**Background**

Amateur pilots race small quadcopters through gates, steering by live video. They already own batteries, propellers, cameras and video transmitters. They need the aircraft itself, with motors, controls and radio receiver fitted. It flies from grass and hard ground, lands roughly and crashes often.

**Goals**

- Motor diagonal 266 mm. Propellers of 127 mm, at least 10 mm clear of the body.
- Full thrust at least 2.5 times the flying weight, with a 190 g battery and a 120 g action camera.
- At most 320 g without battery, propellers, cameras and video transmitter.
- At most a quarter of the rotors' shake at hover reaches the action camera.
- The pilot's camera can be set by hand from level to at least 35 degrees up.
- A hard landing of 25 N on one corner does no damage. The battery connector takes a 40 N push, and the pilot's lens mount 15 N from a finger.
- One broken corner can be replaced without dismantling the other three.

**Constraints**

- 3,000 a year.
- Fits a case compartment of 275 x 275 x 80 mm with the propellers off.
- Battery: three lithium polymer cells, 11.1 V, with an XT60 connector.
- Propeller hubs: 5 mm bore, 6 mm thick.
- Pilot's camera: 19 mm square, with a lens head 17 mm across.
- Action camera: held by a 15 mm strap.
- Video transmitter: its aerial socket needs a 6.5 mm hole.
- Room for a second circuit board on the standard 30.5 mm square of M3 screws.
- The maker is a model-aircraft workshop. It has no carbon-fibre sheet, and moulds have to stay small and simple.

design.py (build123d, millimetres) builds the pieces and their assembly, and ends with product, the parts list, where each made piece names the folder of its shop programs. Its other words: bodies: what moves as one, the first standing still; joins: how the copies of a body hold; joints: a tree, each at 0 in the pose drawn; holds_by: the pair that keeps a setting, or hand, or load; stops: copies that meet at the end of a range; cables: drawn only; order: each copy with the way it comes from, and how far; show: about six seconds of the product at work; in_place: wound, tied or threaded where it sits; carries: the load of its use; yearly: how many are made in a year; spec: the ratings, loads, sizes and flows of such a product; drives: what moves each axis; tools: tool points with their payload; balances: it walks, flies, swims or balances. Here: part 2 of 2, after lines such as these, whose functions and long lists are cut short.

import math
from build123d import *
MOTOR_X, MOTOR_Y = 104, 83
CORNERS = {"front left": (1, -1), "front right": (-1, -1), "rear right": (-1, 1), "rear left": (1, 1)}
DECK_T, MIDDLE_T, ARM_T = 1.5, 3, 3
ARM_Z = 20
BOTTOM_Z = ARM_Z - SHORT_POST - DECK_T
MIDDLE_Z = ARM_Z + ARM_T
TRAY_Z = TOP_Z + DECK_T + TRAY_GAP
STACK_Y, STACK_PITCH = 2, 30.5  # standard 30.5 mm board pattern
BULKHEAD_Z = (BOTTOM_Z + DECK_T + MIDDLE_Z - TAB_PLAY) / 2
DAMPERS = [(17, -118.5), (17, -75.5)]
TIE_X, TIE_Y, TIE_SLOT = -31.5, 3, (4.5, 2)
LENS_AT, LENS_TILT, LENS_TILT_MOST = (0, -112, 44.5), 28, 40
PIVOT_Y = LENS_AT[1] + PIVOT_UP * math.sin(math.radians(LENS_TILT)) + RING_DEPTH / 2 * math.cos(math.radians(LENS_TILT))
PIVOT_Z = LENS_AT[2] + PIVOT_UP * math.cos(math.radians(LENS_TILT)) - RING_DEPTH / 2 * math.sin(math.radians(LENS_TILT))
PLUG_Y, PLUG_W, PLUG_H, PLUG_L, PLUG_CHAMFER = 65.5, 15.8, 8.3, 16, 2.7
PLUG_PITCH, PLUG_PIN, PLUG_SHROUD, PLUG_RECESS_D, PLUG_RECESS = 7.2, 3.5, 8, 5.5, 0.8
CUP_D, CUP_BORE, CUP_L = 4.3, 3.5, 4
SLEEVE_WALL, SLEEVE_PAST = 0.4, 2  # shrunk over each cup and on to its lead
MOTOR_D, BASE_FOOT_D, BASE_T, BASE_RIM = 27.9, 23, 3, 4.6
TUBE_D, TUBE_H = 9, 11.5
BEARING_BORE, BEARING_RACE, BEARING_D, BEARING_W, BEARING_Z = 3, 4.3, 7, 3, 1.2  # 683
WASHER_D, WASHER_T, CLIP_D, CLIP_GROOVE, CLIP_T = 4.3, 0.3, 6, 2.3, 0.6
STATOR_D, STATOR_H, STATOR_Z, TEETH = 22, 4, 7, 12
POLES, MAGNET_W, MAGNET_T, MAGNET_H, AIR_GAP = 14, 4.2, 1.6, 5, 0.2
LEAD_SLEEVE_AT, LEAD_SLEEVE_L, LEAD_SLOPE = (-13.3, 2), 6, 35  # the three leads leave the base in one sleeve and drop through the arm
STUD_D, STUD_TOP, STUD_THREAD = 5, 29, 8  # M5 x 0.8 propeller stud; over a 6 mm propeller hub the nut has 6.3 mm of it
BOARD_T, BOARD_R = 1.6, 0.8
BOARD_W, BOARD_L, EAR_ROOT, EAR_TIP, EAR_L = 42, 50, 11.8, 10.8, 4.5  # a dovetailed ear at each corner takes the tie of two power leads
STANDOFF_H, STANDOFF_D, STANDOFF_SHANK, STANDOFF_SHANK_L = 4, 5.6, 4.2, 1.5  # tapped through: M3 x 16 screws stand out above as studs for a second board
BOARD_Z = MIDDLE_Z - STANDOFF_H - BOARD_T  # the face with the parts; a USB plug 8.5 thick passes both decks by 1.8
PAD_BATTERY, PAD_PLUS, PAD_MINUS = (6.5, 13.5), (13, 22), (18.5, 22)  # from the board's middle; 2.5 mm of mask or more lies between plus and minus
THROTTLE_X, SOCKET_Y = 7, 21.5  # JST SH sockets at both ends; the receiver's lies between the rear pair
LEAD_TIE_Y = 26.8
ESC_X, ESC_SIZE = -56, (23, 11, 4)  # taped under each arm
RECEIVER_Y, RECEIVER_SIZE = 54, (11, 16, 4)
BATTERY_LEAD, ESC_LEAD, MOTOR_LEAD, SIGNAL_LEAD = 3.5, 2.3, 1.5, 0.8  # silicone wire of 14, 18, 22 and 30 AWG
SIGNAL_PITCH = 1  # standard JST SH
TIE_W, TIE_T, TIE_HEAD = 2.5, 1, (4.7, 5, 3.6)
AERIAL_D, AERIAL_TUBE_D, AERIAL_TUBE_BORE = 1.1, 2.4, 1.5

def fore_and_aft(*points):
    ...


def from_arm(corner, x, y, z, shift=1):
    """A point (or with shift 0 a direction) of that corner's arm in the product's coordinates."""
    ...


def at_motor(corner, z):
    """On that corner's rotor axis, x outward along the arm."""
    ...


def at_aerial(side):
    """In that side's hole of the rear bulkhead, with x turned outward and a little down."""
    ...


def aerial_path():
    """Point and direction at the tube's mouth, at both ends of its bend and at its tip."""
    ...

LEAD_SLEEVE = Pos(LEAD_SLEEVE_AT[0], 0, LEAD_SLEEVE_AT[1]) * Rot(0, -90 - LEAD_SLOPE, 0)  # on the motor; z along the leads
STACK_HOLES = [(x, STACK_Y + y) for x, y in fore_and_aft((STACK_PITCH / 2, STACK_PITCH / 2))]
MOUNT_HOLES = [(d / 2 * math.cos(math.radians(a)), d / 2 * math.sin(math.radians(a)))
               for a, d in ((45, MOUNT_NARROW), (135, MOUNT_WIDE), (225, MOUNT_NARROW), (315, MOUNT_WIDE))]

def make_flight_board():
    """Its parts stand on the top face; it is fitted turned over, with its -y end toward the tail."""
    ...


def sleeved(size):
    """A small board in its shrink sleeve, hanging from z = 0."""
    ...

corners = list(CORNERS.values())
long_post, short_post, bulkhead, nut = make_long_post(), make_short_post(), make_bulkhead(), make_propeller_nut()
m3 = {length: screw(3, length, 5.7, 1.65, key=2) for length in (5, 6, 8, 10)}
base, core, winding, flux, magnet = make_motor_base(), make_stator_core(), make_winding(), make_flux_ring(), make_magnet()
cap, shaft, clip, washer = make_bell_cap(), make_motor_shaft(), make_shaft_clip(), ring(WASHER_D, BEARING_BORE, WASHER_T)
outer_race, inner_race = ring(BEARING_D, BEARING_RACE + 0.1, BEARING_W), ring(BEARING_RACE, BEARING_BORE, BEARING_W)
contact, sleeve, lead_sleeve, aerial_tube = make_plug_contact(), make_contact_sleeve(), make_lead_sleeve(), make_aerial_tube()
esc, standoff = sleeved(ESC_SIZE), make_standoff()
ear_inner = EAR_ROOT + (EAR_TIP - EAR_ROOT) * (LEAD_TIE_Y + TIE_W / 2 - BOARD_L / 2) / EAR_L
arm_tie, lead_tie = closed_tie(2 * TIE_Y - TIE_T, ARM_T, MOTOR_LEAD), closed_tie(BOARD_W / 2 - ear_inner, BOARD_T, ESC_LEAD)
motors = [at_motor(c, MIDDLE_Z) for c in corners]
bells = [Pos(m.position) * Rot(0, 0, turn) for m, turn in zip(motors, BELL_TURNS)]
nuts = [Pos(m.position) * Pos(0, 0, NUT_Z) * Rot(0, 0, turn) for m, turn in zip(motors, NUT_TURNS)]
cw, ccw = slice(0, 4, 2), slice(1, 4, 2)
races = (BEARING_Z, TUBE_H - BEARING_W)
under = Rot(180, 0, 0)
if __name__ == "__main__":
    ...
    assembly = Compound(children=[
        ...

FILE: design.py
        *[m * Pos(0, 0, z) * outer_race for m in motors[cw] for z in races],  # Clockwise bearing outer ring
        *[b * Pos(0, 0, z) * inner_race for b in bells[cw] for z in races],  # Clockwise bearing inner ring
        *[b * Pos(0, 0, z) * washer for b in bells[cw] for z in (BEARING_Z - WASHER_T, TUBE_H)],  # Clockwise shaft washer
        *[b * clip for b in bells[cw]],  # Clockwise shaft clip
        *[b * shaft for b in bells[cw]],  # Clockwise motor shaft
        *[b * cap for b in bells[cw]],  # Clockwise bell cap
        *[b * flux for b in bells[cw]],  # Clockwise flux ring
        *[b * Rot(0, 0, 360 * k / POLES) * magnet for b in bells[cw] for k in range(POLES)],  # Clockwise rotor magnet
        *[place * nut for place in nuts[cw]],  # Red propeller nut
        *[place * nut for place in nuts[ccw]],  # Black propeller nut
        Pos(0, STACK_Y, BOARD_Z + BOARD_T) * under * make_flight_board(),  # Flight board-1
        *[Pos(x, y, MIDDLE_Z) * standoff for x, y in STACK_HOLES],  # Board standoff
        *[Pos(x, y, BOARD_Z) * under * m3[5] for x, y in STACK_HOLES],  # Board screw
        *[at_motor(c, ARM_Z) * Pos(ESC_X, 0) * esc for c in corners],  # Speed controller
        *[at_motor(c, ARM_Z) * Pos(TIE_X, 0) * arm_tie for c in corners],  # Cable tie
        *[Pos(x, STACK_Y + y, BOARD_Z) * Rot(0, 0, 90) * lead_tie for x, y in fore_and_aft(((BOARD_W / 2 + ear_inner) / 2, LEAD_TIE_Y))],  # Lead tie
        Pos(0, RECEIVER_Y, MIDDLE_Z) * sleeved(RECEIVER_SIZE),  # Receiver-1
        *[at_aerial(side) * aerial_tube for side in (1, -1)],  # Aerial tube
    ])

LAMINATE = {"material": "phenolic laminate", "finish": "#303232 plastic"}
NYLON = {"material": "PA6-GF30", "finish": "black plastic"}
GUARD = {"material": "PC", "finish": "#2c2c2a plastic"}
ALLOY = "aluminium 6061-T6"
RED, BLACK = "#c4161c anodised aluminium", "#17181a anodised aluminium"
# Two motors are ordered in each hand, so that every drive tightens its own nut: red nuts on the clockwise pair, black on the other
MOTOR = "brushless outrunner motor 2204 {}, 2300 KV, 11.1 V 12 A (16 A peak), shaft 5, {}-hand M5 stud"
PLUG = "XT60 battery connector, male, straight, with solder cups, 60 A"
TIE = {"bought": "cable tie 2.5 x 100, nylon, 80 N", "material": "pa66", "finish": "black plastic", "grams": 0.2, "flexible": True}


def copies(name, first, last=None):
    return [f"{name}-{k}" for k in range(first, (last or first) + 1)]


def handed(name, clockwise):
    return f"Clockwise {name.lower()}" if clockwise else name


def of_motor(k, *counts):
    """The copies that belong to motor k, for pieces given as (name, how many a motor has). Motors 1 and 3 turn clockwise."""
    before = (k - 1) // 2
    return [copy for name, n in counts for copy in copies(handed(name, k % 2), before * n + 1, (before + 1) * n)]


def motor_pieces(clockwise):
    hand = "left" if clockwise else "right"
    pieces = {
        "Motor base": {"material": "aluminium 7075", "finish": BLACK, "grams": 3.6,
                       "threads": [{"male": False, "d": 3, "pitch": 0.5, "from": [x, y, 0], "to": [x, y, BASE_T]} for x, y in MOUNT_HOLES]},
        "Stator core": {"material": "electrical steel", "finish": "#3c4a44 paint", "grams": 5},
        "Stator winding": {"material": "copper", "finish": "copper", "grams": 4.2},
        "Lead sleeve": {"material": "polyolefin", "finish": "black rubber", "grams": 0.03},
        "Bearing outer ring": {"material": "bearing steel", "finish": "steel", "grams": 0.3},
        "Bearing inner ring": {"material": "bearing steel", "finish": "steel", "grams": 0.15},
        "Shaft washer": {"material": "brass", "finish": "brass", "grams": 0.02},
        "Shaft clip": {"material": "spring steel", "finish": "blackened steel", "grams": 0.09},
        "Motor shaft": {"material": "hardened steel", "finish": "steel", "grams": 1},
        "Bell cap": {"material": "aluminium 7075", "finish": BLACK, "grams": 2.6,
                     "threads": [{"male": True, "d": STUD_D, "pitch": 0.8, "hand": hand, "from": [0, 0, STUD_TOP - STUD_THREAD], "to": [0, 0, STUD_TOP]}]},
        "Flux ring": {"material": "mild steel", "finish": "black paint", "grams": 4.6},
        "Rotor magnet": {"material": "neodymium", "finish": "nickel", "grams": 0.25},
    }
    return {handed(name, clockwise): {"bought": MOTOR.format("CW" if clockwise else "CCW", hand), **piece} for name, piece in pieces.items()}


def black(name):
    return {"bought": name, "finish": "blackened steel"}


STATOR_PARTS = [("Motor base", 1), ("Stator core", 1), ("Stator winding", 1), ("Lead sleeve", 1), ("Bearing outer ring", 2)]
ROTOR_PARTS = [("Bell cap", 1), ("Flux ring", 1), ("Rotor magnet", POLES), ("Motor shaft", 1), ("Bearing inner ring", 2), ("Shaft washer", 2), ("Shaft clip", 1)]
NUTS = ["Red propeller nut-1", "Black propeller nut-1", "Red propeller nut-2", "Black propeller nut-2"]
GUARDS = ["Guard B-1", "Guard A-1", "Guard B-2", "Guard A-2"]
ROTORS = [f"{name} rotor" for name in CORNERS]
ABOVE, BELOW = [0, 0, 1], [0, 0, -1]


def put(names, way, travel=20):
    return {"put": names, "from": way, "travel": travel}


def arm_steps(k):
    """An arm is built upside down on its motor, which stands bell down in a nest: arm, guard and screws then lie where they are put."""
    bushes, screws = (copies(name, 4 * k - 3, 4 * k) for name in ("Guard bush", "Motor screw"))
    return [{"group": f"guard {k}", "steps": [{"put": [GUARDS[k - 1]]}, put(bushes, BELOW, 30)]},
            {"group": f"motor {k}", "steps": [{"put": of_motor(k, *STATOR_PARTS, *ROTOR_PARTS)}, put([f"Arm-{k}"], BELOW), put([f"@guard {k}"], BELOW, 30), put(screws, BELOW, 30),
                                              put([f"Speed controller-{k}"], BELOW), {"put": [f"Cable tie-{k}"], "in_place": "tied"}]},
            put([f"@motor {k}"], BELOW), put([f"Arm screw-{8 + k}"], BELOW)]


def placed(place, point, way):
    """A point and a direction of a cable, from that place's coordinates into the product's."""
    start, ahead = ((place * Pos(p)).position for p in (Vector(point), Vector(point) + Vector(way)))
    return [round(v, 3) for v in start], [round(v, 3) for v in ahead - start]


SOCKET_MOUTH, SOCKET_Z = SOCKET_Y + 2.6, BOARD_Z - 1.5


def cores(count):
    """Where the wires of a signal lead lie, from the middle of its plug."""
    return [(k - (count - 1) / 2) * SIGNAL_PITCH for k in range(count)]


def leads_of(corner):
    """Three phase leads from the motor to its speed controller; plus, minus and a twin signal lead from there to the board."""
    inward, (side, end) = from_arm(corner, -1, 0, 0, 0), corner
    beneath, along = ARM_Z - MOTOR_LEAD / 2, [0, -end, 0]
    leads = [(MOTOR_LEAD, [*(placed(at_motor(corner, MIDDLE_Z) * LEAD_SLEEVE, (0, end * side * lane, z), (0, 0, 1)) for z in (0, LEAD_SLEEVE_L)),
                           *((from_arm(corner, x, lane, beneath - sag), inward)
                             for x, sag in ((-24.5, 0.4), (TIE_X + TIE_W / 2, 0), (TIE_X - TIE_W, 0), (ESC_X + ESC_SIZE[0] / 2, 0.5)))])
             for lane in (-MOTOR_LEAD - 0.1, 0, MOTOR_LEAD + 0.1)]
    # At the root they leave the way to the arm's third screw free
    under_board = BOARD_Z - ESC_LEAD / 2
    for d, lane, aside, turn, x, z, ys in (*((SIGNAL_LEAD, 2 + core, 1 + core, 0, THROTTLE_X - core, SOCKET_Z, (SOCKET_MOUTH + 8, SOCKET_MOUTH)) for core in cores(2)),
                                           (ESC_LEAD, -1.5, -5.3, -0.4, PAD_PLUS[0], under_board, (LEAD_TIE_Y + 5, PAD_PLUS[1])),
                                           (ESC_LEAD, -4, -7.9, -0.4, PAD_MINUS[0], under_board, (LEAD_TIE_Y + 5, PAD_MINUS[1]))):
        leads.append((d, [(from_arm(corner, ESC_X - ESC_SIZE[0] / 2, lane, ARM_Z - ESC_SIZE[2] / 2 - 0.3), inward),
                          (from_arm(corner, -81, aside, z + 0.8), from_arm(corner, -1, turn, 0, 0)),
                          *(([side * x, STACK_Y + end * y, z], along) for y in ys)]))
    return leads


def battery_lead(side):
    """From its cup down through a window of the middle deck, and along the board's back to its hole."""
    cup_z, board_z = MIDDLE_Z + MIDDLE_T + PLUG_H / 2, BOARD_Z + BOARD_T + BATTERY_LEAD / 2
    path = [((PLUG_PITCH / 2, PLUG_Y, cup_z), (0, -1, 0)), ((PLUG_PITCH / 2, PLUG_Y - CUP_L - SLEEVE_PAST, cup_z), (0, -1, 0)),
            ((6.7, 47, 28.6), (0.35, -1, -0.3)), ((8.3, 39, 24.9), (0, -1, -0.6)), ((7.3, 27, board_z), (-0.12, -1, 0)),
            ((PAD_BATTERY[0], STACK_Y + PAD_BATTERY[1], board_z), (0, -1, 0))]
    return BATTERY_LEAD, [([side * x, y, z], [side * u, v, w]) for (x, y, z), (u, v, w) in path]


RECEIVER_Z = MIDDLE_Z - RECEIVER_SIZE[2] / 2
LEADS = [lead for corner in CORNERS.values() for lead in leads_of(corner)]
LEADS += [battery_lead(side) for side in (1, -1)]
LEADS += [(SIGNAL_LEAD, [([x, RECEIVER_Y - RECEIVER_SIZE[1] / 2, RECEIVER_Z], [0, -1, 0]), ([x, STACK_Y + SOCKET_MOUTH + 9, BOTTOM_Z + DECK_T + 4], [0, -1, 0]),
                         ([x, STACK_Y + SOCKET_MOUTH, SOCKET_Z], [0, -1, 0])]) for x in cores(4)]
LEADS += [(AERIAL_D, [([side * 3, RECEIVER_Y + RECEIVER_SIZE[1] / 2, RECEIVER_Z], [0, 1, 0]), ([side * 11, 68, BULKHEAD_Z + 1.5], [side, 0.15, -0.3]),
                      *(placed(at_aerial(side), *spot) for spot in aerial_path())]) for side in (1, -1)]

product = {
    "name": "Racing quadcopter",
    "yearly": 3000,
    "pieces": {
        "Middle deck": {"folder": "middle_deck", **LAMINATE},
        "Top deck": {"folder": "top_deck", **LAMINATE},
        "Bottom deck": {"folder": "bottom_deck", **LAMINATE},
        "Camera tray": {"folder": "camera_tray", **LAMINATE},
        "Arm": {"folder": "arm", **LAMINATE},
        "Bulkhead": {"folder": "bulkhead", **LAMINATE},
        "Guard A": {"folder": "guard_a", **GUARD},
        "Guard B": {"folder": "guard_b", **GUARD},
        "Long post": {"folder": "long_post", "material": ALLOY, "finish": RED},
        "Short post": {"folder": "short_post", "material": ALLOY, "finish": RED},
        "Damper": {"folder": "damper", "material": "silicone", "finish": "black rubber"},  # 40 Shore A
        "Lens hanger": {"folder": "lens_hanger", **NYLON},
        "Lens ring": {"folder": "lens_ring", **NYLON},
        "Plug holder": {"folder": "plug_holder", **NYLON},
        "Red propeller nut": {"folder": "red_propeller_nut", "material": ALLOY, "finish": RED},
        "Black propeller nut": {"folder": "black_propeller_nut", "material": ALLOY, "finish": BLACK},
        "Flight board": {"folder": "flight_board", "material": "FR4", "finish": "black plastic"},
        "Battery plug": {"bought": PLUG, "material": "PA6", "finish": "#f2c200 plastic", "grams": 1.2},
        "Plug contact": {"bought": PLUG, "material": "brass", "finish": "gold", "grams": 1.6},
        "Contact sleeve": {"bought": "heat-shrink sleeve 6 / 3, clear", "material": "polyolefin", "finish": "clear", "grams": 0.04},
        **motor_pieces(clockwise=False),
        **motor_pieces(clockwise=True),
        "Speed controller": {"bought": "brushless speed controller 20 A, 7.4 to 16.8 V, sensorless, in shrink sleeve with adhesive pad", "material": "FR4", "finish": "black plastic", "grams": 3},
        "Receiver": {"bought": "radio receiver 2.4 GHz, serial output and telemetry, 3.5 to 10 V 70 mA, two coaxial wire aerials 90 long, with adhesive pad",
                     "material": "FR4", "finish": "black plastic", "grams": 1.5},
        "Aerial tube": {"bought": "nylon aerial tube 2.4 x 1.5, 61 long, heat-set to a 45 degree bend", "material": "PA6", "finish": "black plastic", "grams": 0.2},
        "Cable tie": TIE,
        "Lead tie": TIE,
        "Board standoff": {"bought": "broaching standoff M3 x 4 for laminates, tapped through, knurled shank 4.2", "material": "mild steel", "finish": "blackened steel", "grams": 0.6,
                           "threads": [{"male": False, "d": 3, "pitch": 0.5, "from": [0, 0, -STANDOFF_H], "to": [0, 0, STANDOFF_SHANK_L]}]},
        "Guard bush": {"bought": "flanged compression limiter for M3, knurled, heat-set, 5 x 1.5, flange 7 x 0.5, aluminium", "material": ALLOY, "finish": "aluminium", "grams": 0.09},
        "Hanger insert": {"bought": "INSERT M2x2", "finish": "brass"},
        "Deck screw": black("ISO7380 M3x6"),
        "Post screw": black("ISO7380 M3x8"),
        "Arm screw": black("ISO7380 M3x10"),
        "Bottom screw": black("ISO7380 M3x5"),
        "Motor screw": black("ISO7380 M3x8"),
        "Board screw": black("ISO7380 M3x5"),
        "Tray screw": black("ISO7045 M2x4"),
        "Tilt screw": black("ISO7045 M2x12"),  # two pitches and more stand out past a lock nut up to 3 high
        "Tilt washer": black("ISO7089 M2"),
        "Tilt nut": black("ISO10511 M2"),
        "Holder screw": black("TAPPING 2.2x9.5"),
    },
    "bodies": {"frame": ["Middle deck-1"], **{rotor: of_motor(k, *ROTOR_PARTS) + [NUTS[k - 1]] for k, rotor in enumerate(ROTORS, 1)}, "lens": ["Lens ring-1"]},
    "joins": [*[[damper, plate, "snap"] for damper in copies("Damper", 1, 4) for plate in ("Top deck-1", "Camera tray-1")],
              *[[f"Speed controller-{k}", f"Arm-{k}", "glue"] for k in range(1, 5)],
              *[[f"Cable tie-{k}", f"Arm-{k}", "tie"] for k in range(1, 5)],
              *[[f"Contact sleeve-{k}", f"Plug contact-{k}", "press"] for k in (1, 2)],
              *[[tie, "Flight board-1", "tie"] for tie in copies("Lead tie", 1, 4)],
              *[[standoff, "Middle deck-1", "press"] for standoff in copies("Board standoff", 1, 4)],
              *[[bush, GUARDS[k // 4], "press"] for k, bush in enumerate(copies("Guard bush", 1, 16))],
              *[[insert, "Lens hanger-1", "press"] for insert in copies("Hanger insert", 1, 2)],
              *[[tube, "Bulkhead-2", "glue"] for tube in copies("Aerial tube", 1, 2)],
              ["Battery plug-1", "Plug holder-1", "glue"],
              ["Receiver-1", "Middle deck-1", "glue"]],
    "joints": [*[{"name": rotor, "type": "hinge", "on": "frame", "moves": rotor, "at": [x * MOTOR_X, y * MOTOR_Y, MIDDLE_Z + STATOR_Z], "axis": ABOVE}
                 for rotor, (x, y) in zip(ROTORS, CORNERS.values())],
               {"name": "lens tilt", "type": "hinge", "on": "frame", "moves": "lens", "at": [0, PIVOT_Y, PIVOT_Z], "axis": [-1, 0, 0],
                "range": [-LENS_TILT, LENS_TILT_MOST - LENS_TILT], "holds_by": ["Lens hanger-1", "Lens ring-1"]}],
    "stops": [{"joint": "lens tilt", "at": at, "between": ["Lens ring-1", "Lens hanger-1"]} for at in (-LENS_TILT, LENS_TILT_MOST - LENS_TILT)],
    # 2300 rpm/V gives 0.00415 N m/A: 0.05 N m at 12 A, 0.066 at 16 A, and 25,500 rpm unloaded on 11.1 V.
    # These currents flow only under a propeller, whose wash cools the motor; 127 mm propellers give 4.4 N each and pass the posts by 16 mm.
    # The pilot adds the propellers, the battery, both cameras and the video transmitter.
    "drives": [{"joint": rotor, "by": of_motor(k, ("Motor base", 1), ("Bell cap", 1)), "rated": 0.05, "peak": 0.066, "speed": 153000} for k, rotor in enumerate(ROTORS, 1)],
    "tools": [{"on": "Camera tray-1", "at": [0, (DAMPERS[0][1] + DAMPERS[1][1]) / 2, TRAY_Z + DECK_T], "payload_kg": 0.12}],
    "balances": True,
    # Rails
    #   VBAT 11.1 V, 48 A (64 A for seconds): three-cell flight pack, by the XT60 (60 A steady) and two 14 AWG leads to J1 of the flight board.
    #   Video supply 11.1 V, 0.5 A: from VBAT by resettable fuse F1 and filter L2, C16.   5 V, 0.5 A: step-down converter U3.
    #   VSYS 4.7 V, 0.2 A: from 5 V by diode D3 or from USB by diode D2, so that USB feeds nothing back to the converter, the motors or the XT60.
    #   3.3 V, 0.1 A: regulator U4 from VSYS, for processor U1 and inertial sensor U2.
    # Loads
    #   Each motor (12 A, 16 A peak): its 20 A speed controller under the arm, by its own three 22 AWG phase leads; position from back EMF, no encoder or brake.
    #   Each speed controller: VBAT by two 18 AWG leads, soldered in J2 to J5 and tied to the board; throttle and ground by a twin lead with a keyed plug in J6 to J9.
    #   Receiver: VSYS, ground, serial data and telemetry by a four-core lead with a keyed plug in J10; two coaxial aerials in the tubes at the tail.
    #   Pilot's camera (5 V, 0.15 A) in J12 and video transmitter (video supply, 0.3 A) in J13: keyed sockets in the bay's open right side, joined by the video track.
    #   Throttle, camera, receiver and transmitter plugs have 2, 3, 4 and 5 pins, so none fits another's socket.
    # Stop: the radio's arming switch and failsafe cut the throttle signals; pulling the XT60 leaves the motors dead, with USB in or not.
    # Protection: as is usual on such aircraft, the motor rail has no fuse; U1 sends the pack's voltage to the pilot's radio, and U3 and U4 limit their own current.
    #   TVS array U5 clamps both data lines and the supply of the USB socket J11.
    "cables": [{"d": d, "finish": "black rubber", "through": [["frame", point, way] for point, way in path]} for d, path in LEADS],
    "order": [
        {"put": ["Middle deck-1"]},
        put(copies("Board standoff", 1, 4), BELOW),
        put(["Battery plug-1", *copies("Plug contact", 1, 2)], ABOVE),
        put(["Plug holder-1"], ABOVE),
        put(copies("Holder screw", 1, 2), BELOW),
        # From here until the bottom deck is on, the frame lies upside down: the long posts stand in a nest and carry the deck, on which the arms are laid
        put(copies("Long post", 1, 8), ABOVE),
        put(copies("Post screw", 1, 4), BELOW),
        *[step for k in range(1, 5) for step in arm_steps(k)],
        put(copies("Short post", 1, 8), BELOW),
        put(copies("Arm screw", 1, 8), ABOVE),
        # The board comes with its battery leads soldered on; they pass through the deck's windows. With the bay open, the power leads of the
        # speed controllers are soldered and tied, and the signal leads are plugged in
        put(["Flight board-1"], BELOW),
        put(copies("Board screw", 1, 4), BELOW),
        {"put": copies("Lead tie", 1, 4), "in_place": "tied"},
        put(["Receiver-1"], BELOW),
        put(copies("Bulkhead", 1, 2), BELOW),
        put(copies("Aerial tube", 1, 2), [0, 1, 0]),
        # Nothing is fixed or wired to the bottom deck: eight screws open the bay again
        put(["Bottom deck-1"], BELOW),
        put(copies("Bottom screw", 1, 8), BELOW),
        # Upright again, the battery leads are soldered in the plug's cups, and their sleeves are slid home and shrunk
        put(copies("Contact sleeve", 1, 2), [0, -1, 0], 10),
        put(["Top deck-1"], ABOVE),
        put(copies("Deck screw", 1, 8), ABOVE),
        {"group": "hanger", "steps": [{"put": ["Lens hanger-1"]}, put(copies("Hanger insert", 1, 2), ABOVE)]},
        {"group": "tray", "steps": [{"put": ["Camera tray-1"]}, put(copies("Damper", 1, 4), ABOVE), put(["@hanger"], BELOW), put(copies("Tray screw", 1, 2), ABOVE)]},
        put(["@tray"], ABOVE, 30),
        put(["Lens ring-1"], [0, -1, 0], 40),
        put(["Tilt washer-1"], [1, 0, 0], 30),
        put(["Tilt screw-1"], [1, 0, 0], 30),
        put(["Tilt washer-2"], [-1, 0, 0], 30),
        put(["Tilt nut-1"], [-1, 0, 0], 30),
        put(NUTS, ABOVE),
    ],
    "show": [{"move": {"lens tilt": -LENS_TILT}, "seconds": 0.6}, {"move": {"lens tilt": 0}, "seconds": 0.6},
             *[{"move": dict(zip(ROTORS, (-360 * a, 360 * b, -360 * c, 360 * d))), "seconds": 1.2, "steady": True}
               for a, b, c, d in ((2, 2, 2, 2), (6, 4, 4, 6), (8, 6, 8, 10), (12, 8, 12, 12))]],
    # At full throttle the aircraft pulls 2.7 g, reckoned here as 3 g: a 120 g camera on the tray and a 190 g pack on the middle deck
    "carries": [{"on": ["Camera tray-1"], "newtons": 3.6}, {"on": ["Middle deck-1"], "newtons": 5.7}],
    "spec": {"grams": 312, "volts": 11.1, "mates": [["Middle deck-1", f"holes {STACK_PITCH}"], ["Bell cap-1", f"M{STUD_D}"], ["Clockwise bell cap-1", f"M{STUD_D}"]],
             # a rotor's thrust, a hand on the battery plug, a hard landing on one leg, a finger on the lens ring
             "loads": [{"on": "Motor base-1", "newtons": 4.4, "way": ABOVE}, {"on": "Battery plug-1", "newtons": 40, "way": [0, -1, 0]},
                       {"on": "Guard A-2", "newtons": 25, "way": ABOVE, "at": from_arm(CORNERS["rear left"], 13.5, 6.5, 0)},
                       {"on": "Lens ring-1", "newtons": 15, "way": [0, 1, 0]}]},
}
